# SCARA robot arm for rented assembly cells

**Who and why**
- A rental firm lends small SCARA arms to factories for weeks at a time. Operators change often, crashes happen, and each arm must go out again quickly.

**Work**
- Reach 400 mm, vertical stroke 150 mm, payload 5 kg.
- Cover everything from 180 to 400 mm from the base axis, 120° either side of straight ahead.
- Tool speed at full reach at least 5 m/s; lift at least 1 m/s.
- Turn a 0.04 kg m² tool half a turn in 0.4 s, with 300° available either way. Turning must not change its height.
- Repeatability ±0.02 mm in the plane.

**Size and mass**
- Base within 170 × 220 mm, cable bends apart. Height up to 800 mm in any pose.
- At most 22 kg with its 3.5 m controller cable, so one person can place it.

**Must fit**
- Table: four M8 threads, 124 mm across by 92 mm deep.
- Tools clamp on a 16 mm h7 spindle with an 11 mm bore and at least 25 mm free length.
- The firm's controller: 200 V drives, 500 W in all, resolver inputs, 24 V brake output.
- Ten signal wires (15-pin D-sub) and three 4 mm air lines from base to outer arm.

**Hard use**
- A full-speed, full-load runaway into any end of travel may cost only cheap screw-on parts.
- The load must not drop when power fails.
- Wiring is replaced with hand tools, without soldering or crimping at the robot.
- Dry, dusty rooms; no grease on the work.

**Business**
- 1,000 a year for five years.
- Factory cost up to €4,800 without controller; special tooling up to €60,000.
- The maker is a precision machining and assembly shop. It can't cut gear teeth or grind ball tracks.

# The design

## What the numbers ask of four axes

The payload at full reach is 5 × 0.4² = 0.8 kg m² about the shoulder. With the arm's own mass and the motor's rotor I estimate 1.75 kg m². At 600°/s that stores ½ × 1.75 × 10.5² = 96 J, which a stop must absorb. The lift carries 5 kg plus about 0.75 kg of shaft and bridge, or 56 N.

## Splitting 400 mm into 250 and 150

Equal links of 200 mm fold closer to the base, but the payload's inertia about the elbow rises from 5 × 0.15² = 0.11 to 0.20 kg m². With 250 and 150 mm and an elbow range of ±144°, the tool comes in to 156 mm, inside the required 180. The short link just holds the elbow motor, lift screw and spindle in a row, at 0, 85 and 150 mm.

## No belts on shoulder and elbow

An elbow motor and gear in the base would lighten the arm, with a belt carrying the torque out. But ±0.02 mm at 150 mm is 0.00013 rad, or 4 µm at the rim of a 60 mm pulley. A belt ahead of the gear avoids that, but needs its tension checked between rentals. So each joint has a servo directly on a strain wave gear, whose crossed roller bearing also carries the arm.

The ratio is 50:1. At 80:1 the same motors give 375 and 450°/s, only 3.8 m/s at the tool. At 50:1 they give 600 and 720°/s: 10.5 × 0.4 + 12.6 × 0.15 = 6.1 m/s.

## Lift and turn kept apart

A combined ball screw and spline is compact, but with a 12 mm lead 300° of turn becomes 10 mm of height, which a second motor must cancel. I use two shafts. A 12 mm ball screw stands 65 mm behind a 16 mm ball spline, and an aluminium bridge links the nut to a bearing pair on the spline. The spline turns in those bearings without changing height.

A hollow motor and hollow gear surround the spline. Their shaft has a 17 mm bore, 0.5 mm clear all round. The ratio is 30:1, for 1,020°/s at the tool.

The lift motor stands shaft-up in a tower on the outer arm, so it takes no room over the work. That costs height: the tower reaches 661 mm.

## Torque and force, axis by axis

- **Shoulder:** 200 W, 1.9 N m peak × 50 × 0.75 = 71 N m, against the gear's 73. That is 40 rad/s², so full speed takes 0.26 s.
- **Elbow:** 150 W. About 0.25 kg m², by estimate, brought to 12.6 rad/s in 0.1 s needs 32 N m; the gear allows 44.
- **Lift:** 50 W, 2π × 0.16 × 0.9 / 0.012 = 75 N rated against 56 N. A 16 mm lead leaves nothing over; a 10 mm lead reaches 1 m/s only at the motor's top speed. The screw runs back under load, so the motor has a spring brake: 2π × 0.32 / 0.012 = 168 N.
- **Turn:** 100 W, 9 N m at the gear's limit. That is 225 rad/s² on a 0.04 kg m² tool, so half a turn takes 3.14 / 17.8 + 17.8 / 225 = 0.26 s.

The four motors add up to 500 W. The payload alone tilts the shoulder bearing with 49 × 0.4 = 20 N m at rest; with the arm's weight added, that is to be checked against its supplier's rating.

## A light base and a stiff arm

The base is an aluminium extrusion lying front to back, 104 mm wide with 15 mm walls, sawn to 128 mm. The shoulder motor hangs inside it. The same column in cast iron adds about 4 kg and breaks the mass limit. The extrusion also serves the cost aim: one die, short saw cuts, and both ends open for wiring. It stands on a 12 mm steel foot plate, and a milled top plate centres motor and gear.

The inner arm is 90 × 28 mm solid 6061. The payload makes it sag by about 0.09 mm at the tool; at 20 mm thick it would be 0.24. The outer arm is a 14 mm plate with the motors and the lift on top and the gears below.

## Crashes that end in a cheap part

A steel post under each arm link is its end stop. A 2.5 mm urethane sleeve takes slow overruns, touching 0.6° beyond the range. In a runaway the 14 mm core bends. In 42CrMo4 at 30 HRC (about 750 MPa yield) its plastic moment is 14³/6 × 750 = 343 N m, or 20 kN at a 17 mm lever. 96 J then bends it by about 5 mm, while it overlaps the base's corner by 7. It unscrews by its M16 stud.

Going down, the bridge lands on a urethane buffer round the spindle, right under the spline bearings. ½ × 5.75 × 1.1² = 3.5 J squeezes it by 4.5 mm at 340 N/mm; 6 mm are free. At the same moment the ball nut meets a smaller buffer, which stops the spinning screw. Going up, a clamped collar meets a buffer under the spline nut.

## Wiring outside the joints

Motor shafts fill the shoulder and elbow axes, so cables can't pass there. They run in a smooth conduit from the base's rear to the outer arm. The bundle lies loose in it, and a rubber-lined clip just inside each end keeps twist off the plugs. Conduit and cables are one spare part. Its housings go on at the bench; on the robot, plugs pass one by one through a 25.4 mm hole.

## How the pieces are made

- **Plates, arms, bridge, lift parts:** milled. Seats that must align are bored in one set-up where the shape allows.
- **Wrist housings, seats, hollow shaft, posts:** turned. The hollow shaft is hardened at its seal and ground.
- **Panels, flat caps, brackets, retainers:** laser-cut sheet, bent where needed. No press tools, which serves the cost aim.
- **Cover and its top cap:** moulded ABS. A €40,000 mould over 5,000 covers is €8 each, well under a hand-built shell. The 3 mm walls lean for release, and the harness slot narrows upward at 3° a side so the mould can shut on its edges.
- **Buffers and sleeves:** cut from urethane tube.
- **Bought:** motors, gears, ball screw, spline, resolvers, bearings, seals, sensors and fittings.

O-rings seal the gear faces and motor pilots, and an oil seal runs on the hollow shaft.

## Building and servicing it

Shoulder gear and motor go on the top plate, which drops into the base. Inner arm, elbow gear, outer plate and elbow motor follow. The hollow motor and the lift are built aside. Stand and ball nut float on their screws until the bridge has run its stroke, so the spline alone locates the lift. The bracket and rear panel are fitted out loose with the harness. The cover lifts off after five screws, and the harness stays on its bracket.

## Check against the brief

- **Reach, stroke, payload:** 400 mm, 150 mm, 5 kg. Met.
- **Work area:** 156 to 400 mm, 120° either side. Met by the joints' ranges. The controller must bar the shoulder beyond 115° while the elbow is beyond 125° to the same side, where the arm would hit its own conduit. Other poses still cover the area; whether the conduit clears the tower in the most folded ones is to be tested.
- **Speeds:** 6.1 m/s and 1.1 m/s, against 5 and 1. Met.
- **Tool turn:** about 0.26 s by calculation against 0.4, ±360° against 300°, height unaffected. Met.
- **Repeatability:** to be tested.
- **Base:** 150 × about 190 mm, within 170 × 220. Met. **Height:** 661 mm at the tower, about 700 at the conduit when folded, below 800. Met.
- **Mass:** 19.5 kg with cable, estimated, of 22. Met, to be weighed.
- **Table, spindle, controller, user lines:** four M8 holes at 124 × 92 mm; 16 h7 with an 11 mm bore, and 28 mm of spindle is free; 500 W; ten wires and three 4 mm air lines. Met. Whether the controller also reads three home sensors is to be asked of the firm.
- **Runaway:** shoulder and elbow to be tested, since each gear must also stop its own rotor and its bearing takes much of the 20 kN. The post meets the base's side 76 mm behind the axis, and brakes the shoulder at about 20,000 × 0.076 / 1.75 = 870 rad/s². Its rotor, over 0.1 kg m² through the gear by estimate, then loads the gear with over 87 N m, against 73. The elbow's post acts at 78 mm and brakes at about 20,000 × 0.078 / 0.25 = 6,200 rad/s². That rotor, over 0.02 kg m² by estimate, loads its gear with over 120 N m, against 44. Unless the supplier allows that in a crash, the posts must yield more softly, over a longer way. Only the controller guards the barred corner; a stop there has to be worked out. Lift downward: to be tested, since the buffer's 340 × 4.5 = 1,530 N also tilts both gears' bearings, the shoulder's with up to 610 N m; their static ratings must be checked first. Lift upward: missed. Above about 0.4 m/s the spinning screw overloads both bearing pairs, and at full speed the screw's journal too; after such a crash all that was overloaded must be renewed, for the journal stands between brake and load, and if it breaks the load falls. Before release the buffer under the spline nut must become taller and softer, with more free way above the bridge, so that bearings and journal survive full speed. Its size has to be worked out, and it will lengthen screw and spindle and raise the cover. The model still has the shorter, stiffer one. The turn axis has no end stop, so a runaway there can wind up the tool's own lines. Each arm therefore goes out with a plug pair and three air couplings to join these lines, made to pull apart before a line tears; at what pull is to be tested. They aren't in the model yet. No tool with lines may run without them. Both halves of each coupling close themselves, or an air gripper would let go of its work.
- **Power failure:** at rest the brake holds three times the load. Met once it has closed. How far the load sinks until then must be worked out from the closing time. How far a moving load runs on before it stops is to be tested.
- **Wiring swap:** no soldering or crimping at the robot. Met for the harness and the controller cable. A new home sensor's lead gets its plug housing only after passing its hole, so its contacts must come crimped. In the base's elbow fitting the bundle lies still on a 21 mm radius, where 30 is usual; the cable maker must agree, or the fitting must be wider.
- **Dust and grease:** not yet met. Behind the cover's harness slot stands only the bracket's leg, without a seal; one must be added. The greased spline runs bare over the work and needs a bellows, with room for its folds.
- **Cost and tooling:** not costed; quotes must be summed against €4,800 and €60,000 before release. Extrusion, laser-cut sheet and the moulded cover serve the factory cost, but the cover's mould alone takes €40,000 of the €60,000 for tooling.

design.py (build123d, millimetres) builds the pieces and their assembly, and ends with product, the parts list, where each made piece names the folder of its shop programs. Its other words: bodies: what moves as one, the first standing still; joins: how the copies of a body hold; joints: a tree, each at 0 in the pose drawn; stops: copies that meet at the end of a range; loops: pins that close a linkage; couples: gears, screws, belts and cables; order: each copy with the way it comes from, and how far; show: about six seconds of the product at work; stands: false if it is held, hung or bolted down; mounted: what a wall, door or bench holds; carries: the load of its use; yearly: how many are made in a year; spec: the ratings, loads, sizes and flows of such a product; drives: what moves each axis; tools: tool points with their payload; unit: two parts of one bought reducer or screw; harnesses: wires and cables with their ends, holds and runs, cut to length. Part 1 of 4:

FILE: design.py
"""Four-axis beltless SCARA robot: 400 mm reach, 150 mm stroke, 5 kg payload."""
import functools
import math
from collections import namedtuple

from build123d import *


Round = namedtuple("Round", "start outside inside edge", defaults=((), 0.5))  # steps of (diameter, length), upward from start
Gear = namedtuple("Gear", "od pilot ring_pcd rigid rigid_pcd screws teeth hub")
Servo = namedtuple("Servo", "side corner length tail pilot pcd shaft shaft_l key tap tap_l")
Bearing = namedtuple("Bearing", "bore race od width")
Washer = namedtuple("Washer", "od bore thickness")


def tan(angle):
    return math.tan(math.radians(angle))


def polar(radius, angle, x=0):
    return x + radius * math.cos(math.radians(angle)), radius * math.sin(math.radians(angle))


def circle_of(pcd, count, start=0, x=0):
    return [polar(pcd / 2, start + k * 360 / count, x) for k in range(count)]


def pairs(xs, y):
    return [(x, side * y) for x in xs for side in (-1, 1)]


def oblong(x0, x1, width, r0=0, r1=None):
    """Corners (x, y, radius) of a rectangle about the x axis; r0 at x0, r1 at x1."""
    r1 = r0 if r1 is None else r1
    return [(x0, -width / 2, r0), (x1, -width / 2, r1), (x1, width / 2, r1), (x0, width / 2, r0)]


# ---- Axes. Each link's x points along the link, away from the base.
INNER_L, OUTER_L, STROKE = 250, 150, 150
J1_RANGE, J2_RANGE, J4_RANGE = 140, 144, 360
# The conduit rises behind the base: the controller bars J1 beyond 115 degrees while J2 is beyond 125 to the same side.
J1_POSE, J2_POSE, J3_POSE = 24, -9, 38  # degrees from straight ahead; mm below the top of the stroke
OVER_UP, OVER_DOWN = 4, 2  # the lift's overtravel to its buffers

# ---- Screws and fits
PITCH = {3: 0.5, 4: 0.7, 5: 0.8, 8: 1.25, 16: 1.5}
CLEAR = {3: 3.4, 4: 4.5, 5: 5.5, 8: 9}
HEAD = {3: 5.5, 4: 7, 5: 8.5, 8: 13}  # ISO 4762
KEY = {3: 2.5, 4: 3, 5: 4, 8: 6}
SINK, SUNK = {3: 6, 4: 7.5, 5: 9.5, 8: 14}, {3: 3.5, 4: 4.5, 5: 5.5, 8: 8.5}  # counterbores: diameter, depth
FIT, CENTRING, LEAD_IN = 0.04, 0.01, 0.5  # a spigot's clearance; that of one that centres a motor or gear, h6; the chamfer at a seat's mouth
COUNTERSINK = 6.72  # ISO 10642 M3
NIP = 0.3  # a clamped ring stands so far out of its seat
PAIR_NIP = 0.6  # and a matched pair of bearings, which comes up to 0.5 under its width
SLACK_HOLE = 4  # for M3, where a bend or a moulding strays
DOWEL_D, DOWEL_TIGHT, DOWEL_L, DOWEL_HOLE = 4, 3.98, 10, 6
DOWEL_DRILL, DOWEL_SLOT = 3.8, 5  # the second dowel of a pair stands in a slot so long, which points at the first
EDGE_BREAK = 0.3  # on cut edges that a hand meets
EARTH_WASHER = 0.8

# ---- Base: an extrusion that lies front to back, on a foot plate
BASE_FRONT, BASE_REAR, BASE_W, BASE_H = 46, -82, 104, 187
BASE_WALL, BASE_ROOF, BASE_FLOOR, BASE_R = 15, 16, 22, 4
FOOT_W, FOOT_T = 150, 12
FOOT_HOLES, SPOT_FACE = pairs((30, -62), 62), (16, 1)  # for M8
FOOT_SCREWS, FOOT_DOWELS = pairs((22, -58), 43), pairs([-18], 43)
TOP_T = 11
TOP_SPIGOT_D, TOP_SPIGOT_H, TOP_SINK = 80, 11, 6
TOP_SCREWS = pairs((36, -40, -68), 44)
TOP_DOWEL = [(-56, 44)]
SENSOR_WAY = 12
PANEL_T, PANEL_LOW, PANEL_HIGH = 3, 1, 197
PANEL_SCREWS = [(y, z) for z in (28, 163) for y in (-45, 45)]
ELBOW_Z, ELBOW_OUT, ELBOW_R, ELBOW_TOP = 152, 32, 28, 207
CUFF_D, CUFF_L = 23, 63
INLET_Z, BASE_AIR_Z, BASE_DSUB_Z = 42, 72, 93
BASE_EARTHS, EARTH_RECESS_W, EARTH_RECESS = [(43, z) for z in (44, 58, 72)], 10, 6  # in the front end, under the panel
GLAND_THREAD, GLAND_HOLE, GLAND_H, GLAND_TAIL, CONDUIT_D, CABLE_D = 25, 25.4, 34, 9, 20.1, 15.2  # M25 x 1.5
AIR_THREAD, AIR_HOLE, AIR_YS, AIR_OUT, AIR_IN = 10, 10.4, (-15, 0, 15), 13, 14  # M10 x 1
DSUB_SHELL, DSUB_CUT, DSUB_PITCH, DSUB_IN = (27.5, 10.7), (28.5, 11.7), 33.3, 7  # IEC 60807-3 shell size A, mounted from the front
JACK_THREAD, JACK_PITCH, JACK_H, JACK_STUD = 2.845, 0.635, 5, 6  # 4-40 UNC, for the plug's jackscrews

# ---- Strain wave units: z = 0 is the outer ring's mounting face; teeth and rollers are left out and the oval cams drawn round
SHOULDER_GEAR = Gear(od=90, pilot=70, ring_pcd=80, rigid=70, rigid_pcd=62, screws=12, teeth=51, hub=28)
ELBOW_GEAR = Gear(od=80, pilot=60, ring_pcd=74, rigid=60, rigid_pcd=54, screws=12, teeth=43, hub=28)
WRIST_GEAR = Gear(od=70, pilot=50, ring_pcd=64, rigid=50, rigid_pcd=44, screws=8, teeth=36, hub=30)
RING_H, GEAR_H = 16, 26
GEAR_PILOT_H, GEAR_PILOT_SEAT, RIGID_SEAT, RIGID_TAP, ELBOW_TAP = 2, 2.5, 6, 8, 10
HUB_Z, CAM_Z, CAM_H = 12, 17, 8  # the hat units of shoulder and elbow
CUP_MOUTH, CUP_FLOOR, CUP_HUB_H, CUP_NECK_D, SET_SCREW_Z, SET_SCREW_L = 0.5, 22, 10, 23, 14, 5  # the wrist's cup unit
O_RINGS = {SHOULDER_GEAR: (72, 54), ELBOW_GEAR: (63, 46), WRIST_GEAR: (53, 38)}  # bores, on the outer and the rigid ring
O_CORD, O_GROOVE, O_CHAMFER = 1, (1.4, 0.8), 1.4  # a face groove; the chamfer that takes a ring round a spigot
KEEPER_SCREWS = circle_of(83, 12, 15)  # they hold the unit's split outer ring, which is drawn in one
WASHER_D, WASHER_T, WASHER_SCREWS = 30, 2, circle_of(21, 3, 60)

# ---- Servos: z = 0 is the flange's face, the shaft points up
SHOULDER_SERVO = Servo(side=60, corner=78, length=95, tail=26, pilot=50, pcd=70, shaft=14, shaft_l=30, key=5, tap=4, tap_l=10)
ELBOW_SERVO = Servo(side=40, corner=54, length=85, tail=20, pilot=30, pcd=46, shaft=8, shaft_l=30, key=3, tap=3, tap_l=6)
LIFT_SERVO = Servo(side=40, corner=54, length=88, tail=20, pilot=30, pcd=46, shaft=8, shaft_l=20, key=0, tap=0, tap_l=0)
SERVO_EAR, SERVO_PILOT_H, SERVO_SEAT = 5, 3, 3.5
SOCKETS = {SHOULDER_SERVO: ((0, 12, -99), (0, 0, -1)), ELBOW_SERVO: ((0, 25, -28), (0, 0, -1)), LIFT_SERVO: ((0, 25, -56), (0, 0, 1))}  # power socket's mouth and way out; the resolver's lies at -y

# ---- Inner arm
ARM_W, ARM_T, ARM_BORE, ARM_EDGE = 90, 28, 40, 0.5
CAP_D, CAP_T, CAP_PCD = 88, 1, 52
CAP_RING, CAP_CORD, CAP_GROOVE = 43, 1.5, (2, 1.15)
POST_D, POST_CORE, POST_H = 19, 14, 40
POST_FLANGE_D, POST_FLANGE, POST_ROOT_R, POST_THREAD, POST_STUD, POST_SPIGOT = 21, 3, 1.5, 16, 14, 3  # M16 x 1.5 beyond a plain spigot
POST_EDGE, POST_LEAD = 0.3, 1  # chamfers; that of the thread
POST_FLATS, POST_FLATS_H, POST_TAP, POST_SEAT = 12, 6, 12, 16  # spanner flats under the sleeve; depth of the M8 in the tip and of the seat in the inner arm
SLEEVE_H = POST_H - POST_FLANGE - POST_ROOT_R
STOP_WASHER = Washer(15, 8.4, 1.6)  # ISO 7092 M8: keeps the sleeve on
J1_POST_X, J2_POST_X = 97, 94  # the sleeves touch 0.6 degrees beyond the ranges, and are squeezed home at 142 and 146
J1_POST_SEATS = [polar(J1_POST_X, angle) for angle in (-15, 0, 15)]  # a further post in an outer seat narrows the range to that side
J1_HOME_R, J2_HOME_R, TARGET_H, TARGET_FLOOR, HOME_GAP = 66, 77, 11, 6.5, 1
HOME_TARGET = Round(0, [(11, TARGET_H)], [(CLEAR[4], TARGET_FLOOR), (SINK[4], TARGET_H - TARGET_FLOOR)], 0.3)
J1_TARGET, J1_SENSOR = polar(J1_HOME_R, -35), polar(J1_HOME_R, -155)  # home at -120 degrees, within the 125 that a further post leaves
J2_TARGET, J2_SENSOR = polar(J2_HOME_R, 156, INNER_L), polar(J2_HOME_R, 23)  # home at 133 degrees
SENSOR_D, SENSOR_L, WRIST_SENSOR_D, WRIST_SENSOR_L, WRIST_HOME_GAP = 8, 30, 5, 12, 0.4

# ---- Outer arm: z = 0 is the top of its frame
FRAME_T, FRAME_GAP = 14, 0.2
ELBOW_BORE, FLANGE_W, FLANGE_T, FLANGE_SPIGOT_H = 36, 60, 8, 5
FLANGE_SCREWS = circle_of(70, 4, 45)
USER_TAPS = pairs((56, 86, 116), 38)  # M3, for the user's wiring
FRAME_EARTHS = [(x, -35) for x in (72, 96)]  # beside the lift, open from above
GROMMET_HOLE, GROMMET_BORE, GROMMET_D, GROMMET_T, GROMMET_WELL = 5, 2.5, 8, 1.5, 10

# ---- Heights over the table
TOP_Z = BASE_H + TOP_T
ARM_Z = TOP_Z - RIGID_SEAT + GEAR_H
FRAME_Z = ARM_Z + ARM_T + GEAR_H - RIGID_SEAT + FRAME_T

# ---- Cover
COVER_HALF, COVER_REAR, COVER_NOSE, COVER_WALL = 44, -43, 199, 3
SIDE_LEAN, NOSE_LEAN, DRAFT = 2, 1.5, 1
NOSE_R, REAR_R, ARCH_R, EDGE_R, CREASE_EDGE = 30, 10, 29, 4, 2
STEP_H, TOWER_H, TOWER_REAR, TOWER_SLOPE = 147, 381, 54, 6
CREASE_X, CREASE_Z, CREASE_R, CREASE_TURN, CREASE_STEP = 112, 225, 180, 38, 2.5
NOSE_H, NOSE_SLOPE = 313, 15
LIP_LOW, LIP_HIGH = -7, 3.2
WINDOW_W, WINDOW_XS = 48, (-33, 52.5)  # in the step, round the harness's fittings
SLOT_W, SHUT_OFF = 53, 3  # the slot at the back lets the cover off past the conduit: its width at the rim; its edges' lean, on which the mould shuts
CORNER_R = COVER_WALL / 2  # inside corners
TOP_CAP_D, TOP_CAP_Z, TOP_CAP_WALL, NECK_Z, NECK_WALL, CEMENT = 36, 334, 2.2, 322, 2, 0.15
DECK_SCREWS = pairs((-22, 46), 29)
NOSE_SCREWS = [(0, -3.5)]

# ---- Harness bracket
BRACKET_T, BRACKET_R, BRACKET_REAR, BRACKET_FRONT, BRACKET_LOW = PANEL_T, 3, -37, 63.5, -12
BRACKET_W, BRACKET_LEG_W, BRACKET_WIDENS = 68, 56, -28
BRACKET_TOP = STEP_H - COVER_WALL
LEG_SCREWS, LEG_HOLE = [(y, -4.5) for y in (-20, 20)], 5  # toothed washers under them earth the bracket
NOTCH = oblong(COVER_REAR - 12, BRACKET_REAR + BRACKET_T, BRACKET_LEG_W + 10, 4)
GLAND_X, ARM_DSUB_X, ARM_AIR_X = 24, -6, -22

# ---- What holds the wiring, all of it
TIE_T, TIE_HOLE, TIE_SPAN = 2, 4, 8  # a cable tie goes through two holes
BASE_TIE_W, BASE_TIE_ZS, BASE_TIE_YS, BASE_TIE_SCREWS, SPACER_D, SPACER_L = 70, (74, 116), (-20, -1, 13, 27), [(-31, 108), (31, 82)], 6, 40
WING_Y, WING_END, WING_Z, WING_H, WING_FOOT, WING_R, WING_TIE_XS = 23, 118, 68, 34, 1, 3, (58, 85, 112)
WING_TIES = [(x, (k - 1.5) * TIE_SPAN) for x in WING_TIE_XS for k in range(4)]
WING_SCREWS = [(8, z) for z in (-10, 10)]
# A rubber-lined P-clip grips the whole bundle at each end of the conduit.
P_CLIP_D = 16  # diameter of the cable, pipe or hose that it holds
P_CLIP_W = 12  # width of the steel band
P_CLIP_T = 0.8  # thickness of the band
P_CLIP_LINER = 1.5  # thickness of the rubber under the band
P_CLIP_BEND = 1.5  # inner radius of the upper leg's bend
P_CLIP_HOLE = 5.3  # screw hole
P_CLIP_HX = 14.5  # from the bundle's axis to the screw
P_CLIP_END = 20.5  # from the bundle's axis to the legs' end
P_CLIP_RUN = 7.0  # straight rubber on the lower leg
P_CLIP_ARC = 294  # how far the rubber goes round the loop
P_CLIP_WIDE = 14.4  # width over the rubber
CLIP_H, CLIP_Z = P_CLIP_D / 2 + P_CLIP_LINER + P_CLIP_T, 14.5  # the bundle's axis over the clip's foot; the clip's middle from the panel
CLIP_WASHER, ANGLE_WASHER = Washer(10, 5.3, 1), Washer(8, 4.3, 0.5)  # ISO 7089 M5; ISO 7092 M4
ANGLE_T, ANGLE_YS, ANGLE_FOOT, ANGLE_TIP, ANGLE_R = PANEL_T, (18, 32), 17, -26, 2
ANGLE_SCREWS, ANGLE_TIE_Y, ANGLE_WAIST = [(x, sum(ANGLE_YS) / 2) for x in (2, 11)], -20, 8
MOUNT_W, MOUNT_H, WALL_MOUNTS, FLOOR_MOUNT_X = 12.5, 3.5, [(-40, 158), (38, 135), (38, 70)], -32

# ---- Lift, all of it
SCREW_X, SCREW_D, SCREW_LEAD, SCREW_END_D, SCREW_END_L, SCREW_THREAD_L = 85, 12, 12, 6, 8, 9
SCREW_BALL_D, SCREW_RUN_OUT = 2.4, 6
SCREW_BEARING, SPLINE_BEARING, ROTOR_BEARING = Bearing(8, 12.5, 22, 7), Bearing(15, 19.2, 28, 7), Bearing(20, 23.8, 32, 7)
SUPPORT_W, SUPPORT_Z, SUPPORT_H, SUPPORT_ROOM, SUPPORT_LIP_D, SUPPORT_LIP = 42, 90, 53, 24, 18, 2
SUPPORT_WINDOW, SUPPORT_WINDOW_Z, SUPPORT_TOP = (24, 14), 19, SUPPORT_H - PAIR_NIP
SUPPORT_SCREWS = [(y, z) for z in (18, 44) for y in (-16, 16)]
SUPPORT_DOWELS = [(y, 31) for y in (-16, 16)]
STAND_T, STAND_H = 20, BRACKET_TOP - BRACKET_T
STAND_X = SCREW_X - SUPPORT_W / 2 - STAND_T / 2
STAND_BACK = STAND_X - STAND_T / 2
STAND_SCREWS, STAND_TOP_SCREWS = pairs([-5], 15) + pairs([5], 6), pairs([6.5], 9)
STAND_WING_SCREWS = [(side * y, WING_Z + z) for side in (1, -1) for y, z in WING_SCREWS]
BEARING_CAP_D, BEARING_CAP_T, BEARING_CAP_BORE, BEARING_CAP_SCREWS = 41, 3, 16, circle_of(31, 4, 45)
COUPLING_D, COUPLING_L, COUPLING_HUB, COUPLING_Z = 19, 23, 7, 97
# Two buffers end the down stroke together, each under the mass that it stops; 5 kg at full speed squeeze them by 4.5 mm, and the bridge has 6.
SHAFT_BUFFER_D, SHAFT_BUFFER_BORE, SHAFT_BUFFER_H = 40, 24, 50  # round the tool shaft, 340 N/mm: shaft and payload
BUFFER_D, BUFFER_BORE, BUFFER_H = 18, 14, 12  # round the screw, 175 N/mm: the spinning screw and rotor
UPPER_BUFFER_D, UPPER_BUFFER_BORE, UPPER_BUFFER_H = 30, 22, 6  # squeezed by 2.5 mm; the bridge has over 4 under the cover
NUT_ROOM = 25  # nut and stand float on their screws, which are tightened once the bridge has run through its stroke
NUT_D, NUT_PILOT, NUT_FLANGE_D, NUT_FLANGE_T, NUT_FLATS, NUT_H = 24, 2, 40, 8, 26, 30
NUT_SCREWS = [polar(16, a) for a in (60, 120, 240, 300)]
SCREW_Z = SUPPORT_Z + SUPPORT_H  # the screw's shoulder
NUT_TOP_Z = SCREW_Z + BEARING_CAP_T + BUFFER_H + OVER_DOWN + NUT_PILOT + STROKE  # the nut's flange at the top of the stroke
SCREW_L = 208
BRIDGE_W, BRIDGE_H, BRIDGE_REAR, BRIDGE_WEB, BRIDGE_NOSE_H, BRIDGE_TAIL_T, BRIDGE_BEVEL = 42, 37, -82, (-42, -32), 18, 8, 7
BRIDGE_SPAN = OUTER_L - SCREW_X
BRIDGE_LIP, BRIDGE_NOSE_TOP = BRIDGE_NOSE_H - 2 * SPLINE_BEARING.width, BRIDGE_NOSE_H - PAIR_NIP
RETAINER_T, RETAINER_BORE, RETAINER_SCREWS = 2, 24, circle_of(34.5, 4, 45)
LOCK_NUT_D, LOCK_NUT_H, BACKING_D, BACKING_T = 25, 7, 21, 1.5

# ---- Tool shaft
SHAFT_D, SHAFT_BORE, SHAFT_L, SHAFT_TIP_Z = 16, 11, 442, 146  # tool end 16 h7; its height at the top of the stroke
SHAFT_FLAT, SHAFT_FLAT_Z, TRACK_D, TRACK_Z = 15, (8, 18), 2.4, 40
SHAFT_SHOULDER = FRAME_Z + NUT_TOP_Z - BRIDGE_H + BRIDGE_LIP - BACKING_T - SHAFT_TIP_Z
COLLAR_D, COLLAR_H, COLLAR_Z, COLLAR_SLIT, COLLAR_SCREW_X, COLLAR_SEAT = 34, 10, 28, 1.5, 11.5, 5
COLLAR_TAPS = [polar(12.5, angle) for angle in range(90, 271, 60)]  # M3, for the user's cable clamp
STOP_COLLAR = Round(0, [(COLLAR_D, COLLAR_H)], [(SHAFT_D, COLLAR_H)])
SPLINE_NUT_D, SPLINE_NUT_L, SPLINE_NUT_PILOT, SPLINE_FLANGE_D, SPLINE_FLANGE_T = 31, 38, 8, 51, 5
SPLINE_NUT_SCREWS = circle_of(40, 4, 67.5)

# ---- Wrist: its pieces are drawn at their heights on the frame
WRIST_GEAR_Z, WRIST_ROOM, LEAD_ANGLE, SENSOR_ANGLE, TIE_ANGLE = -7, WRIST_GEAR.od + 0.5, 150, 157.5, 165
LEAD_WAY = polar(50, SENSOR_ANGLE, OUTER_L)  # the sensor's cable rises beside the stop post, clear of its seat
WRIST_CLOCK = SENSOR_ANGLE + 22.5
WRIST_SCREWS = circle_of(WRIST_GEAR.ring_pcd, WRIST_GEAR.screws, WRIST_CLOCK)
OUTPUT_SCREWS = circle_of(WRIST_GEAR.rigid_pcd, WRIST_GEAR.screws)
TIE_SCREWS = circle_of(WRIST_GEAR.ring_pcd, 4, TIE_ANGLE)
RESOLVER_CAP_D, RESOLVER_TAP, RESOLVER_SCREWS = 56, 5, circle_of(48, 3, LEAD_ANGLE)
MOTOR_D, STATOR_D, STATOR_BORE, STATOR_Z, STACK_H, WINDING_H = 74, 50, 35, 12, 14, 4
ROTOR_D, ROTOR_BORE, ROTOR_Z, ROTOR_H = 33.8, 26, 10, 18
RESOLVER_D, RESOLVER_BORE, RESOLVER_Z, RESOLVER_H = 42, 29, 42, 10
ROTOR_BEARING_ZS, HOUSING_Z, HOUSING_TOP, MOTOR_TOP, RESOLVER_CAP_H = (-1, 33), 4, 35, 44, 12
LEAD_NOTCH_W, LEAD_NOTCH_H, CAP_NOTCH_H, LEAD_Z = 8, 9, 7, 29.5
WAVE_D, WAVE_BORE, WAVE_T, WAVE_H, WAVE_SQUEEZE = 31.5, 26.5, 0.3, 1.5, 0.2  # preloads the rotor's bearings
LOWER_SEAT = Round(-4, [(WRIST_GEAR.pilot - CENTRING, 4), (MOTOR_D, HOUSING_Z), (STATOR_D - FIT, 2)], [(26, 3 - WAVE_H), (ROTOR_BEARING.od, 7 + WAVE_H)])
MOTOR_HOUSING = Round(HOUSING_Z, [(MOTOR_D, HOUSING_TOP - HOUSING_Z)], [(STATOR_D, 2.5), (47.6, 5.5), (STATOR_D + 0.05, 23)], 0.3)
UPPER_SEAT = Round(HOUSING_TOP - 2, [(STATOR_D, 2), (MOTOR_D, MOTOR_TOP - HOUSING_TOP)], [(ROTOR_BEARING.od, 7), (RESOLVER_BORE, 2), (RESOLVER_D + FIT, 2)])  # both seats H7: the outer rings slide in
SHAFT_BUFFER_Z, PEDESTAL_NECK = NUT_TOP_Z - BRIDGE_H - STROKE - OVER_DOWN - SHAFT_BUFFER_H, 5
PEDESTAL_H = SHAFT_BUFFER_Z - MOTOR_TOP - RESOLVER_CAP_H  # on the resolver's cap; the buffer stands on it, round its neck
RESOLVER_CAP = Round(MOTOR_TOP + NIP, [(RESOLVER_CAP_D, RESOLVER_CAP_H - NIP), (SHAFT_BUFFER_D, PEDESTAL_H), (SHAFT_BUFFER_BORE - 0.1, PEDESTAL_NECK)],
                     [(RESOLVER_D + 0.2, 8 - NIP), (36, 3), (20, RESOLVER_CAP_H - 11 + PEDESTAL_H + PEDESTAL_NECK)])  # bears on the stator's rim, 3 clear of the rotor
JOURNAL_D, LAND_D = ROTOR_BEARING.bore + 0.01, ROTOR_BEARING.bore - CENTRING  # k5, h6
SET_FLAT_R, SET_FLAT_W = 9.5, 4  # the flats for the wave generator's set screws
HOLLOW_SHAFT = Round(-38, [(LAND_D, 37), (JOURNAL_D, 7), (23, 2), (29, 2), (ROTOR_BORE - FIT, 18), (23, 5), (JOURNAL_D, 7), (ROTOR_BEARING.bore - FIT, 13)], [(17, 91)], 0.3)
OUTPUT_Z, SEAL_SEAT_T, SEAL_RIM, HOLDER_T, OUTPUT_D, HOLDER_PILOT = WRIST_GEAR_Z - GEAR_H, 7, 6, 8, 54, 36
SEAL_D, SEAL_H, HOME_NOTCH_W, HOME_NOTCH_Z = 28, 4, 10, OUTPUT_Z + 1
SEAL_SEAT = Round(OUTPUT_Z - SEAL_SEAT_T, [(OUTPUT_D, SEAL_SEAT_T + SEAL_RIM)], [(HOLDER_PILOT, 1.5), (24, 1.5), (SEAL_D, SEAL_H), (WRIST_GEAR.rigid, SEAL_RIM)], 0.3)
HOLDER_Z = OUTPUT_Z - SEAL_SEAT_T - HOLDER_T
NUT_HOLDER = Round(HOLDER_Z, [(OUTPUT_D, HOLDER_T), (HOLDER_PILOT - FIT, 1.2)], [(SPLINE_NUT_D, HOLDER_T + 1.2)], 0.3)
DRUM_D, DRUM_BORE, DRUM_Z, DRUM_H, DRUM_RIM, DRUM_SINK, WRIST_SENSOR_Z = 73, 56, -46, 23, 3, 15, -29.5
DRUM_FLAT_R, DRUM_FLAT_H = 36, 21.5  # for the sensor's lock nut
WRIST_HOUSING = Round(DRUM_Z, [(DRUM_D, DRUM_H + DRUM_RIM)], [(DRUM_BORE, DRUM_H), (WRIST_GEAR.od + 0.1, DRUM_RIM)], 0.4)

# ---- Outlines of the milled and cut pieces
FOOT_OUTLINE = oblong(BASE_REAR, BASE_FRONT, FOOT_W, 1)
TOP_OUTLINE = oblong(BASE_REAR, BASE_FRONT, BASE_W, 1)
ARM_OUTLINE = oblong(-ARM_W / 2, INNER_L + ARM_W / 2, ARM_W, ARM_W / 2)
FRAME_OUTLINE = oblong(COVER_REAR + FRAME_GAP, COVER_NOSE, 2 * (COVER_HALF - FRAME_GAP), REAR_R, NOSE_R)
NOTCH_SIDE = [(FRAME_OUTLINE[0][0], NOTCH[2][1] + LEAD_IN, 0), (FRAME_OUTLINE[0][0] + LEAD_IN, NOTCH[2][1], 0), NOTCH[2]]  # its mouth is chamfered
NOTCHED_OUTLINE = FRAME_OUTLINE + NOTCH_SIDE + [(x, -y, r) for x, y, r in NOTCH_SIDE[::-1]]
FLANGE_OUTLINE = oblong(-FLANGE_W / 2, FLANGE_W / 2, FLANGE_W, 5)
BRIDGE_OUTLINE = oblong(BRIDGE_REAR, BRIDGE_W / 2, BRIDGE_W, 5, BRIDGE_W / 2)
PANEL_OUTLINE = [(y, z, r) for z, y, r in oblong(PANEL_LOW, PANEL_HIGH, BASE_W - 1, 2)][::-1]
BASE_TIE_OUTLINE = [(y, z, r) for z, y, r in oblong(BASE_TIE_ZS[0] - 5, BASE_TIE_ZS[1] + 5, BASE_TIE_W, 3)][::-1]
TONGUE_EDGE = [(ANGLE_TIE_Y + TIE_HOLE / 2, P_CLIP_W / 2, 0), (ANGLE_TIE_Y + TIE_HOLE / 2, ANGLE_WAIST / 2, 0), (ANGLE_TIE_Y - TIE_HOLE / 2, ANGLE_WAIST / 2, 0),
               (ANGLE_TIE_Y - TIE_HOLE / 2, P_CLIP_W / 2, 0), (ANGLE_TIP, P_CLIP_W / 2, ANGLE_R)]
TONGUE_OUTLINE = [(ANGLE_YS[1], CLIP_Z + P_CLIP_W / 2, ANGLE_R), *[(y, CLIP_Z + z, r) for y, z, r in TONGUE_EDGE],
                  *[(y, CLIP_Z - z, r) for y, z, r in TONGUE_EDGE[::-1]], (ANGLE_YS[1], CLIP_Z - P_CLIP_W / 2, 0)]
BASE_TIES = [(y + side * TIE_SPAN / 2, z) for z in BASE_TIE_ZS for y in BASE_TIE_YS for side in (-1, 1)]


# ================================================================ Features
def moved(spots, x=0, y=0):
    return [(a + x, b + y) for a, b in spots]


def above(z, spots):
    """Places on a face that looks up."""
    return [Pos(x, y, z) for x, y in spots]


def below(z, spots):
    return [Pos(x, y, z) * Rot(180, 0, 0) for x, y in spots]


def ahead(x, spots):
    """Places (y, z) on a face that looks along +x."""
    return [Pos(x, y, z) * Rot(0, 90, 0) for y, z in spots]


def behind(x, spots):
    return [Pos(x, y, z) * Rot(0, -90, 0) for y, z in spots]


def outward(radius, angle, z):
    return Rot(0, 0, angle) * Pos(radius, 0, z) * Rot(0, 90, 0)


CENTRE = [(0, 0)]
UP, DOWN = (Align.CENTER, Align.CENTER, Align.MIN), (Align.CENTER, Align.CENTER, Align.MAX)


def holes(places, d, depth):
    with Locations(*places):
        Cylinder(d / 2, depth, align=DOWN, mode=Mode.SUBTRACT)


def seats(places, d, depth, edge=LEAD_IN):
    """Bores with a lead-in."""
    holes(places, d, depth)
    with Locations(*places):
        Cone(d / 2, d / 2 + edge, edge, align=DOWN, mode=Mode.SUBTRACT)


def tapped(places, m, depth):
    """Blind threads; the tap drill goes three pitches further."""
    holes(places, m, depth)
    holes(places, m - PITCH[m], depth + 3 * PITCH[m])


def counterbored(places, m, sink, depth):
    holes(places, CLEAR[m], depth)
    holes(places, SINK[m], sink)


def dowel_holes(places, d=DOWEL_D):
    holes(places, d, DOWEL_HOLE)
    holes(places, DOWEL_DRILL, DOWEL_HOLE + 1)


def dowel_hole_and_slot(places, thickness):
    """For two dowels that stand apart along y: the hole locates, the slot only clocks, so their distance may stray."""
    hole, slot = places
    holes([hole], DOWEL_D, thickness)
    holes([slot], DOWEL_DRILL, thickness)
    with BuildSketch(slot) as sketch:
        SlotOverall(DOWEL_SLOT, DOWEL_D, rotation=90)
    extrude(sketch.sketch, -DOWEL_HOLE, mode=Mode.SUBTRACT)


def break_rims(piece):
    """Chamfers a plate's outline on both faces."""
    levels = piece.edges().group_by(Axis.Z)
    chamfer(levels[0] + levels[-1], EDGE_BREAK)


def outline(corners, plane=Plane.XY):
    """A sketch through corners (x, y, radius)."""
    with BuildSketch(plane) as sketch:
        Polygon(*[c[:2] for c in corners], align=None)
        for x, y, radius in corners:
            if radius:
                fillet(sketch.vertices().sort_by_distance((x, y, 0))[0], radius)
    return sketch.sketch


def half_section(points):
    """A sketch through points (diameter, z), to revolve about z."""
    with BuildSketch(Plane.XZ) as sketch:
        with BuildLine():
            Polyline(*[(d / 2, z) for d, z in points], close=True)
        make_face()
    return sketch.sketch


def flank(start, steps, edge, way):
    """Points (diameter, z) up an outside (way 1) or a bore (way -1), with every sharp edge chamfered."""
    points, z = [], start
    for k, (d, length) in enumerate(steps):
        low, high = (not 0 <= n < len(steps) or way * (d - steps[n][0]) > 3 * edge for n in (k - 1, k + 1))
        points += [(d - 2 * way * edge, z), (d, z + edge)] if low and edge else [(d, z)]
        z += length
        points += [(d, z - edge), (d - 2 * way * edge, z)] if high and edge else [(d, z)]
    return points


def turned(size):
    outside = flank(size.start, size.outside, size.edge, 1)
    inside = flank(size.start, size.inside, size.edge, -1) or [(0, size.start), (0, outside[-1][1])]
    return half_section(outside + inside[::-1])


def hexagon(across_flats, z=0):
    with BuildSketch(Plane.XY.offset(z)) as sketch:
        RegularPolygon(across_flats / 2, 6, major_radius=False)
    return sketch.sketch


def make_round(size):
    with BuildPart() as piece:
        revolve(turned(size), Axis.Z)
    return piece.part


def make_disc(d, thickness, bore, screws):
    """A cut disc with a centre hole and holes for M3."""
    with BuildPart() as disc:
        Cylinder(d / 2, thickness, align=UP)
        if bore:
            holes(above(thickness, CENTRE), bore, thickness)
        holes(above(thickness, screws), CLEAR[3], thickness)
    return disc.part


def o_ring_groove(bore, z, x=0, cord=O_CORD, groove=O_GROOVE):
    width, depth = groove
    with Locations((x, 0)):
        add(make_round(Round(z, [(bore + cord + width, depth)], [(bore + cord - width, depth)], 0)), mode=Mode.SUBTRACT)


def ring_screws(gear, x=0):
    return circle_of(gear.ring_pcd, gear.screws, 0, x)


def rigid_screws(gear):
    return circle_of(gear.rigid_pcd, gear.screws)


def servo_screws(servo):
    return circle_of(servo.pcd, 4, 45)


def set_screws(radius):
    return [outward(radius, angle, SET_SCREW_Z) for angle in (0, 90)]


def cap_screws(x=0):
    return circle_of(CAP_PCD, 3, 0, x)


# ================================================================ Base
def make_foot_plate():
    with BuildPart() as foot:
        extrude(outline(FOOT_OUTLINE), FOOT_T)
        break_rims(foot)
        holes(above(FOOT_T, FOOT_HOLES), CLEAR[8], FOOT_T)
        seats(above(FOOT_T, FOOT_HOLES), *SPOT_FACE, EDGE_BREAK)
        counterbored(below(0, FOOT_SCREWS), 8, SUNK[8], FOOT_T)
        dowel_hole_and_slot(above(FOOT_T, FOOT_DOWELS), FOOT_T)
    return foot.part


def base_section(stock=0):
    """Outline and void of the extrusion, as (y, z, radius); stock is left on top and underneath."""
    side = [(BASE_W / 2, FOOT_T - stock, 0), (BASE_W / 2, BASE_H - 1, 0), (BASE_W / 2 - 1 - stock, BASE_H + stock, 0)]
    void = [(y, z, r) for z, y, r in oblong(BASE_FLOOR, BASE_H - BASE_ROOF, BASE_W - 2 * BASE_WALL, BASE_R)][::-1]
    return side + [(-y, z, r) for y, z, r in side[::-1]], void


def make_base():
    shell, void = base_section()
    with BuildPart() as base:
        extrude(outline(shell, Plane.YZ.offset(BASE_REAR)), BASE_FRONT - BASE_REAR)
        chamfer(base.edges().filter_by(Axis.Z), EDGE_BREAK)
        extrude(outline(void, Plane.YZ.offset(BASE_REAR)), BASE_FRONT - BASE_REAR, mode=Mode.SUBTRACT)
        seats(above(BASE_H, CENTRE), TOP_SPIGOT_D, BASE_ROOF + BASE_R + 1)
        tapped(above(BASE_H, TOP_SCREWS), 5, 11)
        dowel_holes(above(BASE_H, TOP_DOWEL) + below(FOOT_T, FOOT_DOWELS), DOWEL_TIGHT)
        holes(above(BASE_H, [J1_SENSOR]), SENSOR_WAY, BASE_ROOF + BASE_R)
        tapped(below(FOOT_T, FOOT_SCREWS), 8, 18)
        with BuildSketch(Plane.YZ.offset(BASE_FRONT)):  # a recess for each earth lug, open to the inside
            with Locations(*moved(BASE_EARTHS, -BASE_WALL / 2)):
                SlotCenterToCenter(BASE_WALL, EARTH_RECESS_W)
        extrude(amount=-EARTH_RECESS, mode=Mode.SUBTRACT)
        tapped(ahead(BASE_FRONT - EARTH_RECESS, BASE_EARTHS), 4, 9)
        tapped(ahead(BASE_FRONT, PANEL_SCREWS) + behind(BASE_REAR, PANEL_SCREWS), 4, 10)
    return base.part


def make_top_plate():
    """The shoulder's motor flange; z = 0 lies on the base."""
    with BuildPart() as plate:
        extrude(outline(TOP_OUTLINE), TOP_T)
        chamfer(plate.edges().group_by(Axis.Z)[-1], LEAD_IN)
        chamfer(plate.edges().group_by(Axis.Z)[0], EDGE_BREAK)
        Cylinder((TOP_SPIGOT_D - FIT) / 2, TOP_SPIGOT_H, align=DOWN)
        chamfer(plate.edges().group_by(Axis.Z)[0], LEAD_IN)
        seats(above(TOP_T, CENTRE), SHOULDER_GEAR.rigid, RIGID_SEAT)
        seats(below(-TOP_SPIGOT_H, CENTRE), SHOULDER_SERVO.pilot, TOP_SPIGOT_H + TOP_T, O_CHAMFER)
        counterbored(below(-TOP_SPIGOT_H, rigid_screws(SHOULDER_GEAR)), 3, TOP_SINK, TOP_SPIGOT_H + TOP_T)
        tapped(below(-TOP_SPIGOT_H, servo_screws(SHOULDER_SERVO)), 4, 9)
        holes(above(TOP_T, TOP_SCREWS), CLEAR[5], TOP_T)
        holes(above(TOP_T, [J1_SENSOR]), SENSOR_D, TOP_T)
        dowel_holes(below(0, TOP_DOWEL))
    return plate.part


def make_front_panel():
    """Flat: x runs across the base, y up, z out."""
    with BuildPart() as panel:
        extrude(outline(PANEL_OUTLINE), PANEL_T)
        holes(above(PANEL_T, PANEL_SCREWS), CLEAR[4], PANEL_T)
    return panel.part


BASE_DSUB_SCREWS = [(side * DSUB_PITCH / 2, BASE_DSUB_Z) for side in (-1, 1)]
ARM_DSUB_SCREWS = pairs([ARM_DSUB_X], DSUB_PITCH / 2)
BASE_ANGLE_SCREWS = [(y, ELBOW_Z + x) for x, y in ANGLE_SCREWS]
ARM_ANGLE_SCREWS = [(GLAND_X + x, -y) for x, y in ANGLE_SCREWS]


def make_rear_panel():
    with BuildPart() as panel:
        add(make_front_panel())
        holes(above(PANEL_T, [(0, ELBOW_Z), (0, INLET_Z)]), GLAND_HOLE, PANEL_T)
        holes(above(PANEL_T, [(y, BASE_AIR_Z) for y in AIR_YS]), AIR_HOLE, PANEL_T)
        holes(above(PANEL_T, BASE_DSUB_SCREWS + BASE_TIE_SCREWS), 3, PANEL_T)
        holes(above(PANEL_T, BASE_ANGLE_SCREWS), 4, PANEL_T)
        with Locations((0, BASE_DSUB_Z)):
            Box(*DSUB_CUT, PANEL_T, align=UP, mode=Mode.SUBTRACT)
    return panel.part


def make_base_tie_plate():
    """Stands off the rear panel, and lies as that does; the plug pairs are tied to it."""
    with BuildPart() as plate:
        extrude(outline(BASE_TIE_OUTLINE), TIE_T)
        holes(above(TIE_T, BASE_TIES), TIE_HOLE, TIE_T)
        holes(above(TIE_T, BASE_TIE_SCREWS), CLEAR[3], TIE_T)
    return plate.part


def make_clamp_angle():
    """Stands inside a conduit gland, whose axis is z. Its tongue carries the bundle's clip, and behind that the user wires' plug pair, tied at the waist."""
    face, back = -CLIP_H, -CLIP_H - ANGLE_T
    side = [(ANGLE_FOOT, 0, 0), (ANGLE_FOOT, ANGLE_T, 0), (face, ANGLE_T, ANGLE_T), (face, CLIP_Z, 0), (back, CLIP_Z, 0), (back, 0, 2 * ANGLE_T)]
    with BuildPart() as angle:
        extrude(outline(side, Plane.XZ.offset(-ANGLE_YS[1])), ANGLE_YS[1] - ANGLE_YS[0])
        fillet(angle.edges().filter_by(Axis.Z).group_by(Axis.X)[-1], ANGLE_R)
        extrude(outline(TONGUE_OUTLINE, Plane.YZ.offset(back)), ANGLE_T)
        holes(above(ANGLE_T, ANGLE_SCREWS), CLEAR[4], ANGLE_T)
        holes(ahead(face, [(P_CLIP_HX, CLIP_Z)]), 5, ANGLE_T)
    return angle.part


# ================================================================ Arms
def make_inner_arm():
    elbow = [(INNER_L, 0)]
    with BuildPart() as arm:
        with BuildSketch():
            with Locations((INNER_L / 2, 0)):
                SlotCenterToCenter(INNER_L, ARM_W)
        extrude(amount=ARM_T)
        chamfer(arm.edges().group_by(Axis.Z)[0] + arm.edges().group_by(Axis.Z)[-1], ARM_EDGE)
        holes(above(ARM_T, CENTRE + elbow), ARM_BORE, ARM_T)
        seats(below(0, CENTRE), SHOULDER_GEAR.pilot, GEAR_PILOT_SEAT)
        seats(above(ARM_T, elbow), ELBOW_GEAR.pilot, GEAR_PILOT_SEAT)
        counterbored(above(ARM_T, ring_screws(SHOULDER_GEAR)), 4, SUNK[4], ARM_T)
        tapped(above(ARM_T, ring_screws(ELBOW_GEAR, INNER_L)), 3, ELBOW_TAP)
        tapped(above(ARM_T, cap_screws()) + below(0, cap_screws(INNER_L)), 3, 6)
        o_ring_groove(CAP_RING, ARM_T - CAP_GROOVE[1], 0, CAP_CORD, CAP_GROOVE)
        o_ring_groove(CAP_RING, 0, INNER_L, CAP_CORD, CAP_GROOVE)
        tapped(below(0, J1_POST_SEATS), POST_THREAD, POST_SEAT)
        tapped(below(0, [J1_TARGET]) + above(ARM_T, [J2_TARGET]), 4, 11)
    return arm.part


def make_access_cap():
    return make_disc(CAP_D, CAP_T, 0, cap_screws())


def make_generator_washer():
    return make_disc(WASHER_D, WASHER_T, CLEAR[SHOULDER_SERVO.tap], WASHER_SCREWS)


def make_elbow_washer():
    return make_disc(WASHER_D, WASHER_T, CLEAR[ELBOW_SERVO.tap], WASHER_SCREWS)


def make_stop_post():
    """Solid and tempered; it is screwed home against its flange."""
    with BuildPart() as post:
        Cylinder(POST_CORE / 2, POST_H, align=UP)
        with Locations((0, 0, POST_H)):
            Cylinder(POST_FLANGE_D / 2, POST_FLANGE, align=DOWN)
            Cylinder(POST_THREAD / 2, POST_STUD, align=UP)
        rims = post.edges().filter_by(GeomType.CIRCLE)
        chamfer(rims.group_by(Axis.Z)[0] + rims.group_by(SortBy.RADIUS)[-1], POST_EDGE)
        chamfer(post.edges().group_by(Axis.Z)[-1], POST_LEAD)
        fillet(post.edges().filter_by(GeomType.CIRCLE).sort_by_distance((0, 0, POST_H - POST_FLANGE))[0], POST_ROOT_R)
        with PolarLocations(POST_FLATS / 2, 2):
            Box(POST_CORE, POST_CORE, POST_FLATS_H, align=(Align.MIN, Align.CENTER, Align.MIN), mode=Mode.SUBTRACT)
        tapped(below(0, CENTRE), 8, POST_TAP)
    return post.part


def make_stop_sleeve():
    return make_round(Round(0, [(POST_D, SLEEVE_H)], [(POST_CORE, SLEEVE_H)], 0))


def make_home_target():
    return make_round(HOME_TARGET)


def make_outer_frame():
    wrist = [(OUTER_L, 0)]
    with BuildPart() as frame:
        extrude(outline(NOTCHED_OUTLINE), -FRAME_T)
        break_rims(frame)
        seats(below(-FRAME_T, CENTRE), ELBOW_GEAR.rigid, RIGID_SEAT)
        seats(above(0, CENTRE), ELBOW_BORE, FRAME_T, O_CHAMFER)
        counterbored(above(0, rigid_screws(ELBOW_GEAR)), 3, SUNK[3], FRAME_T)
        holes(above(0, FLANGE_SCREWS + FRAME_EARTHS + moved(TIE_SCREWS, OUTER_L)), 4, FRAME_T)
        seats(below(-FRAME_T, wrist), WRIST_ROOM, FRAME_T + WRIST_GEAR_Z)
        seats(above(0, wrist), WRIST_GEAR.pilot, FRAME_T)
        holes(above(0, moved(WRIST_SCREWS, OUTER_L)), 3, FRAME_T)
        counterbored(below(-FRAME_T, moved(STAND_SCREWS, STAND_X)), 5, SUNK[5], FRAME_T)
        seats(below(-FRAME_T, moved(STAND_SCREWS, STAND_X)), SINK[5], SUNK[5], EDGE_BREAK)
        holes(above(0, [(J2_POST_X, 0)]), POST_THREAD, FRAME_T)
        holes(above(0, [J2_SENSOR]), SENSOR_D, FRAME_T)
        holes(above(0, [LEAD_WAY]), GROMMET_HOLE, FRAME_T)
        holes(above(0, [LEAD_WAY]), GROMMET_WELL, FRAME_T - GROMMET_T)
        tapped(ahead(COVER_NOSE, NOSE_SCREWS) + below(-FRAME_T, USER_TAPS), 3, 6)
        seats(below(-FRAME_T, USER_TAPS), 3, EDGE_BREAK, EDGE_BREAK)
        tapped(behind(BRACKET_REAR + BRACKET_T, LEG_SCREWS), 4, 8)
    return frame.part


def make_elbow_flange():
    with BuildPart() as flange:
        extrude(outline(FLANGE_OUTLINE), FLANGE_T)
        Cylinder((ELBOW_BORE - FIT) / 2, FLANGE_SPIGOT_H, align=DOWN)
        chamfer(flange.edges().group_by(Axis.Z)[0], LEAD_IN)
        seats(above(FLANGE_T, CENTRE), ELBOW_SERVO.pilot, FLANGE_T + FLANGE_SPIGOT_H, O_CHAMFER)
        holes(above(FLANGE_T, servo_screws(ELBOW_SERVO)), 4, FLANGE_T)
        holes(above(FLANGE_T, FLANGE_SCREWS), CLEAR[4], FLANGE_T)
    return flange.part


def make_harness_bracket():
    side = [(BRACKET_REAR, BRACKET_LOW, 0), (BRACKET_REAR + BRACKET_T, BRACKET_LOW, 0), (BRACKET_REAR + BRACKET_T, STAND_H, BRACKET_R),
            (BRACKET_FRONT, STAND_H, 0), (BRACKET_FRONT, BRACKET_TOP, 0), (BRACKET_REAR, BRACKET_TOP, BRACKET_R + BRACKET_T)]
    with BuildPart() as bracket:
        extrude(outline(side, Plane.XZ), BRACKET_LEG_W / 2, both=True)
        extrude(outline(oblong(BRACKET_WIDENS, BRACKET_FRONT, BRACKET_W, BRACKET_R), Plane.XY.offset(STAND_H)), BRACKET_T)
        holes(above(BRACKET_TOP, [(GLAND_X, 0)]), GLAND_HOLE, BRACKET_T)
        holes(above(BRACKET_TOP, [(ARM_AIR_X, y) for y in AIR_YS]), AIR_HOLE, BRACKET_T)
        holes(above(BRACKET_TOP, DECK_SCREWS + ARM_DSUB_SCREWS), 3, BRACKET_T)
        holes(above(BRACKET_TOP, ARM_ANGLE_SCREWS), 4, BRACKET_T)
        holes(above(BRACKET_TOP, moved(STAND_TOP_SCREWS, STAND_X)), CLEAR[3], BRACKET_T)
        with Locations(*above(BRACKET_TOP, moved(STAND_TOP_SCREWS, STAND_X))):  # open to the edge
            Box(STAND_T, CLEAR[3], BRACKET_T, align=(Align.MIN, Align.CENTER, Align.MAX), mode=Mode.SUBTRACT)
        holes(behind(BRACKET_REAR, LEG_SCREWS), LEG_HOLE, BRACKET_T)
        with Locations((ARM_DSUB_X, 0, STAND_H)):
            Box(*DSUB_CUT[::-1], BRACKET_T, align=UP, mode=Mode.SUBTRACT)
    return bracket.part


def make_arm_tie_plate():
    """An angle on the lift stand's back; its wing runs forward beside the lift motor. Turned over, it serves the other side."""
    plan = [(STAND_BACK - TIE_T, WING_FOOT, 0), (STAND_BACK, WING_FOOT, 0), (STAND_BACK, WING_Y, TIE_T),
            (WING_END, WING_Y, 0), (WING_END, WING_Y + TIE_T, 0), (STAND_BACK - TIE_T, WING_Y + TIE_T, 2 * TIE_T)]
    with BuildPart() as plate:
        extrude(outline(plan), WING_H / 2, both=True)
        fillet(plate.edges().filter_by(Axis.Y).group_by(Axis.X)[-1] + plate.edges().filter_by(Axis.X).group_by(Axis.Y)[0], WING_R)
        holes([Pos(x, WING_Y, z) * Rot(90, 0, 0) for x, z in WING_TIES], TIE_HOLE, TIE_T)
        holes(ahead(STAND_BACK, WING_SCREWS), CLEAR[3], TIE_T)
    return plate.part


# ================================================================ Cover
def leaning_sides(inset):
    low, high = LIP_LOW - 10, TOWER_H + 20
    wide, narrow = (COVER_HALF - inset - z * tan(SIDE_LEAN) for z in (low, high))
    return outline([(-wide, low, 0), (wide, low, 0), (narrow, high, 0), (-narrow, high, 0)], Plane.YZ)


def upright(edges):
    return [e for e in edges if abs(e.tangent_at(0.5).Z) > 0.9]

def cover_hull(inset, bottom):
    """Step and tower, cut off along the crease; inset by the wall it gives the room inside."""
    deck = STEP_H - inset
    rear = lambda z: COVER_REAR + inset + z * tan(DRAFT)
    back = lambda z: TOWER_REAR + inset + (z - STEP_H) * tan(DRAFT)
    front = lambda z: COVER_NOSE - inset - z * tan(NOSE_LEAN)
    roof = lambda x: TOWER_H - inset + (x - CREASE_X) * tan(TOWER_SLOPE)
    eaves, peak = roof(back(TOWER_H)), roof(front(TOWER_H))
    with BuildPart() as hull:
        with BuildSketch(Plane.XZ):
            Polygon((rear(bottom), bottom), (front(bottom), bottom), (front(peak), peak), (back(eaves), eaves), (back(deck), deck), (rear(deck), deck), align=None)
        extrude(amount=2 * COVER_HALF, both=True)
        extrude(leaning_sides(inset), 2 * COVER_NOSE, both=True, mode=Mode.INTERSECT)
        fillet([e for e in upright(hull.edges()) if e.center().X > OUTER_L], NOSE_R - inset)
        with BuildSketch(Plane.XZ):
            with BuildLine():
                rise = PolarLine((CREASE_X - inset, CREASE_Z), TOWER_H, 90 + DRAFT)
                bend = JernArc(rise @ 0, -(rise % 0), CREASE_R + inset, CREASE_TURN)
                run = PolarLine(bend @ 1, OUTER_L, direction=bend % 1)
                Polyline(run @ 1, ((run @ 1).X, (rise @ 1).Y), rise @ 1)
            make_face()
        extrude(amount=2 * COVER_HALF, both=True, mode=Mode.SUBTRACT)
        fillet([e for e in upright(hull.edges()) if e.center().X < 0], REAR_R - inset)
        fillet([e for e in hull.edges() if abs(e.tangent_at(0.5).X) > 0.9 and e.center().Z > NOSE_H], ARCH_R - inset)
        tower_back = next(f for f in hull.faces().filter_by(GeomType.PLANE) if f.normal_at().X < -0.9 and f.center().Z > STEP_H)
        fillet([e for e in tower_back.edges() if e.center().Z > STEP_H + 1], EDGE_R - inset)
        step_top = hull.faces().filter_by(Axis.Z).sort_by(Axis.Z)[-1]
        fillet([e for e in step_top.edges() if e.center().X < GLAND_X], EDGE_R - inset)
        tower_front = next(f for f in hull.faces().filter_by(GeomType.PLANE) if f.normal_at().X > 0.9 and f.center().Z > STEP_H)
        crease = [e for e in tower_front.edges() if e.center().Z > CREASE_Z + 1]
        if inset:
            fillet(crease, CORNER_R)
        else:
            chamfer(crease, CREASE_EDGE)
    return hull.part


def cover_nose(wall, bottom):
    """The slimmer front above the crease, with its sloping roof."""
    inset = wall + CREASE_STEP
    front = lambda z: COVER_NOSE - inset - z * tan(NOSE_LEAN)
    roof = lambda x: NOSE_H - wall - (x - OUTER_L) * tan(NOSE_SLOPE)
    brow = roof(front(NOSE_H))
    with BuildPart() as nose:
        with BuildSketch(Plane.XZ):
            Polygon((SCREW_X, bottom), (front(bottom), bottom), (front(brow), brow), (SCREW_X, roof(SCREW_X)), align=None)
        extrude(amount=2 * COVER_HALF, both=True)
        extrude(leaning_sides(inset), 2 * COVER_NOSE, both=True, mode=Mode.INTERSECT)
        fillet([e for e in upright(nose.edges()) if e.center().X > OUTER_L], NOSE_R - inset)
        fillet([e for e in nose.faces().sort_by(Axis.Z)[-1].edges() if e.center().X > CREASE_X], EDGE_R - wall)
    return nose.part


def cover_lip(out, low, high):
    """The rim that stands round the frame; out is how far it stands out at its top."""
    with BuildPart() as lip:
        plan = oblong(COVER_REAR - out, COVER_NOSE + out, 2 * (COVER_HALF + out), REAR_R + out, NOSE_R + out)
        extrude(outline(plan, Plane.XY.offset(high)), low - high, taper=-DRAFT)
        if out:
            fillet(lip.edges().group_by(Axis.Z)[-1], CREASE_EDGE)
    return lip.part


def drafted_pin(d, low, high):
    """A cone that narrows upward and has diameter d at the nose's roof."""
    with BuildPart() as pin:
        with Locations((0, 0, low)):
            Cone(*(d / 2 - (z - NOSE_H) * tan(DRAFT) for z in (low, high)), high - low, align=UP)
    return pin.part


NECK_D = TOP_CAP_D - 2 * (TOP_CAP_WALL + CEMENT)
ROOF_LOW = NOSE_H - 12  # under the roof all round the neck


@functools.cache
def cover_skin():
    with BuildPart() as skin:
        add(cover_hull(0, 0))
        add(cover_nose(0, STEP_H / 4))
        add(cover_lip(COVER_WALL, LIP_LOW, LIP_HIGH))
        with Locations((OUTER_L, 0)):
            add(drafted_pin(NECK_D, ROOF_LOW, NECK_Z))
    return skin.part


@functools.cache
def cover_room():
    with BuildPart() as room:
        add(cover_hull(COVER_WALL, -1))
        add(cover_nose(COVER_WALL, STEP_H / 4))
        add(cover_lip(0, LIP_LOW - 1, LIP_HIGH - COVER_WALL))
        with Locations((OUTER_L, 0)):
            add(drafted_pin(NECK_D - 2 * NECK_WALL, ROOF_LOW, NECK_Z))
    return room.part


def cover_slot():
    """A wedge through the back wall that leans on every side, and the window in the step that it opens into."""
    with BuildPart() as slot:
        extrude(outline(oblong(COVER_REAR - 10, 0, SLOT_W), Plane.XY.offset(LIP_LOW)), STEP_H - LIP_LOW, taper=SHUT_OFF)
        extrude(outline(oblong(*WINDOW_XS, WINDOW_W, CORNER_R), Plane.XY.offset(STEP_H)), -COVER_WALL - 1, taper=-DRAFT)
    return slot.part


COVER_HOLES = above(STEP_H, DECK_SCREWS) + ahead(COVER_NOSE + COVER_WALL + 0.15, NOSE_SCREWS)


def make_cover():
    with BuildPart() as cover:
        add(cover_skin())
        add(cover_room(), mode=Mode.SUBTRACT)
        add(cover_slot(), mode=Mode.SUBTRACT)
        holes(COVER_HOLES, SLACK_HOLE, COVER_WALL + 2)
    return cover.part


ROOF = Plane((0, 0, NOSE_H), z_dir=(tan(NOSE_SLOPE), 0, 1))


def top_cap_body(wall):
    with BuildPart() as body:
        add(drafted_pin(TOP_CAP_D - 2 * wall, ROOF_LOW, TOP_CAP_Z - wall))
        fillet(body.edges().sort_by(Axis.Z)[-1], 3 - wall)
    return body.part


def make_top_cap():
    with BuildPart() as cap:
        add(top_cap_body(0))
        add(top_cap_body(TOP_CAP_WALL), mode=Mode.SUBTRACT)
        split(bisect_by=ROOF)
    return cap.part


# ================================================================ Lift
def make_lift_stand():
    with BuildPart() as stand:
        Box(STAND_T, SUPPORT_W, STAND_H, align=UP)
        counterbored(behind(-STAND_T / 2, moved(SUPPORT_SCREWS, 0, SUPPORT_Z)), 4, SUNK[4], STAND_T)
        dowel_hole_and_slot(ahead(STAND_T / 2, moved(SUPPORT_DOWELS, 0, SUPPORT_Z)), STAND_T)
        tapped(below(0, STAND_SCREWS), 5, 13)
        tapped(behind(-STAND_T / 2, STAND_WING_SCREWS), 3, 7)
        tapped(above(STAND_H, STAND_TOP_SCREWS), 3, 7)
    return stand.part


def make_screw_support():
    pocket = 2 * SCREW_BEARING.width
    with BuildPart() as support:
        Box(SUPPORT_W, SUPPORT_W, SUPPORT_TOP, align=UP)
        seats(above(SUPPORT_TOP, CENTRE), SCREW_BEARING.od, pocket - PAIR_NIP)
        holes(above(SUPPORT_H, CENTRE), SUPPORT_LIP_D, SUPPORT_H)
        holes(below(0, CENTRE), SUPPORT_ROOM, SUPPORT_H - pocket - SUPPORT_LIP)
        seats(below(0, CENTRE), LIFT_SERVO.pilot, SERVO_SEAT)
        with BuildSketch(Plane.YZ):  # the key reaches the coupling here
            with Locations((0, SUPPORT_WINDOW_Z)):
                SlotOverall(*SUPPORT_WINDOW, rotation=90)
        extrude(amount=SUPPORT_W / 2, mode=Mode.SUBTRACT)
        tapped(below(0, servo_screws(LIFT_SERVO)), 4, 9)
        tapped(above(SUPPORT_TOP, BEARING_CAP_SCREWS), 3, 6)
        tapped(behind(-SUPPORT_W / 2, SUPPORT_SCREWS), 4, 11)
        dowel_holes(behind(-SUPPORT_W / 2, SUPPORT_DOWELS), DOWEL_TIGHT)
    return support.part


def make_bearing_cap():
    """Its screws lie flush, out of the bridge's way."""
    with BuildPart() as cap:
        add(make_disc(BEARING_CAP_D, BEARING_CAP_T, BEARING_CAP_BORE, BEARING_CAP_SCREWS))
        seats(above(BEARING_CAP_T, BEARING_CAP_SCREWS), CLEAR[3], BEARING_CAP_T, (COUNTERSINK - CLEAR[3]) / 2)
    return cap.part


def make_lift_buffer():
    return make_round(Round(0, [(BUFFER_D, BUFFER_H)], [(BUFFER_BORE, BUFFER_H)], 0))


def make_shaft_buffer():
    """The bridge lands on it right under the spline's bearings, so the payload's momentum doesn't bend bridge, spline or screw."""
    return make_round(Round(0, [(SHAFT_BUFFER_D, SHAFT_BUFFER_H)], [(SHAFT_BUFFER_BORE, SHAFT_BUFFER_H)], 0))


def make_upper_buffer():
    """Under the spline nut. It turns with the stop collar that meets it, so the lift can't screw itself tight there."""
    return make_round(Round(0, [(UPPER_BUFFER_D, UPPER_BUFFER_H)], [(UPPER_BUFFER_BORE, UPPER_BUFFER_H)], 0))
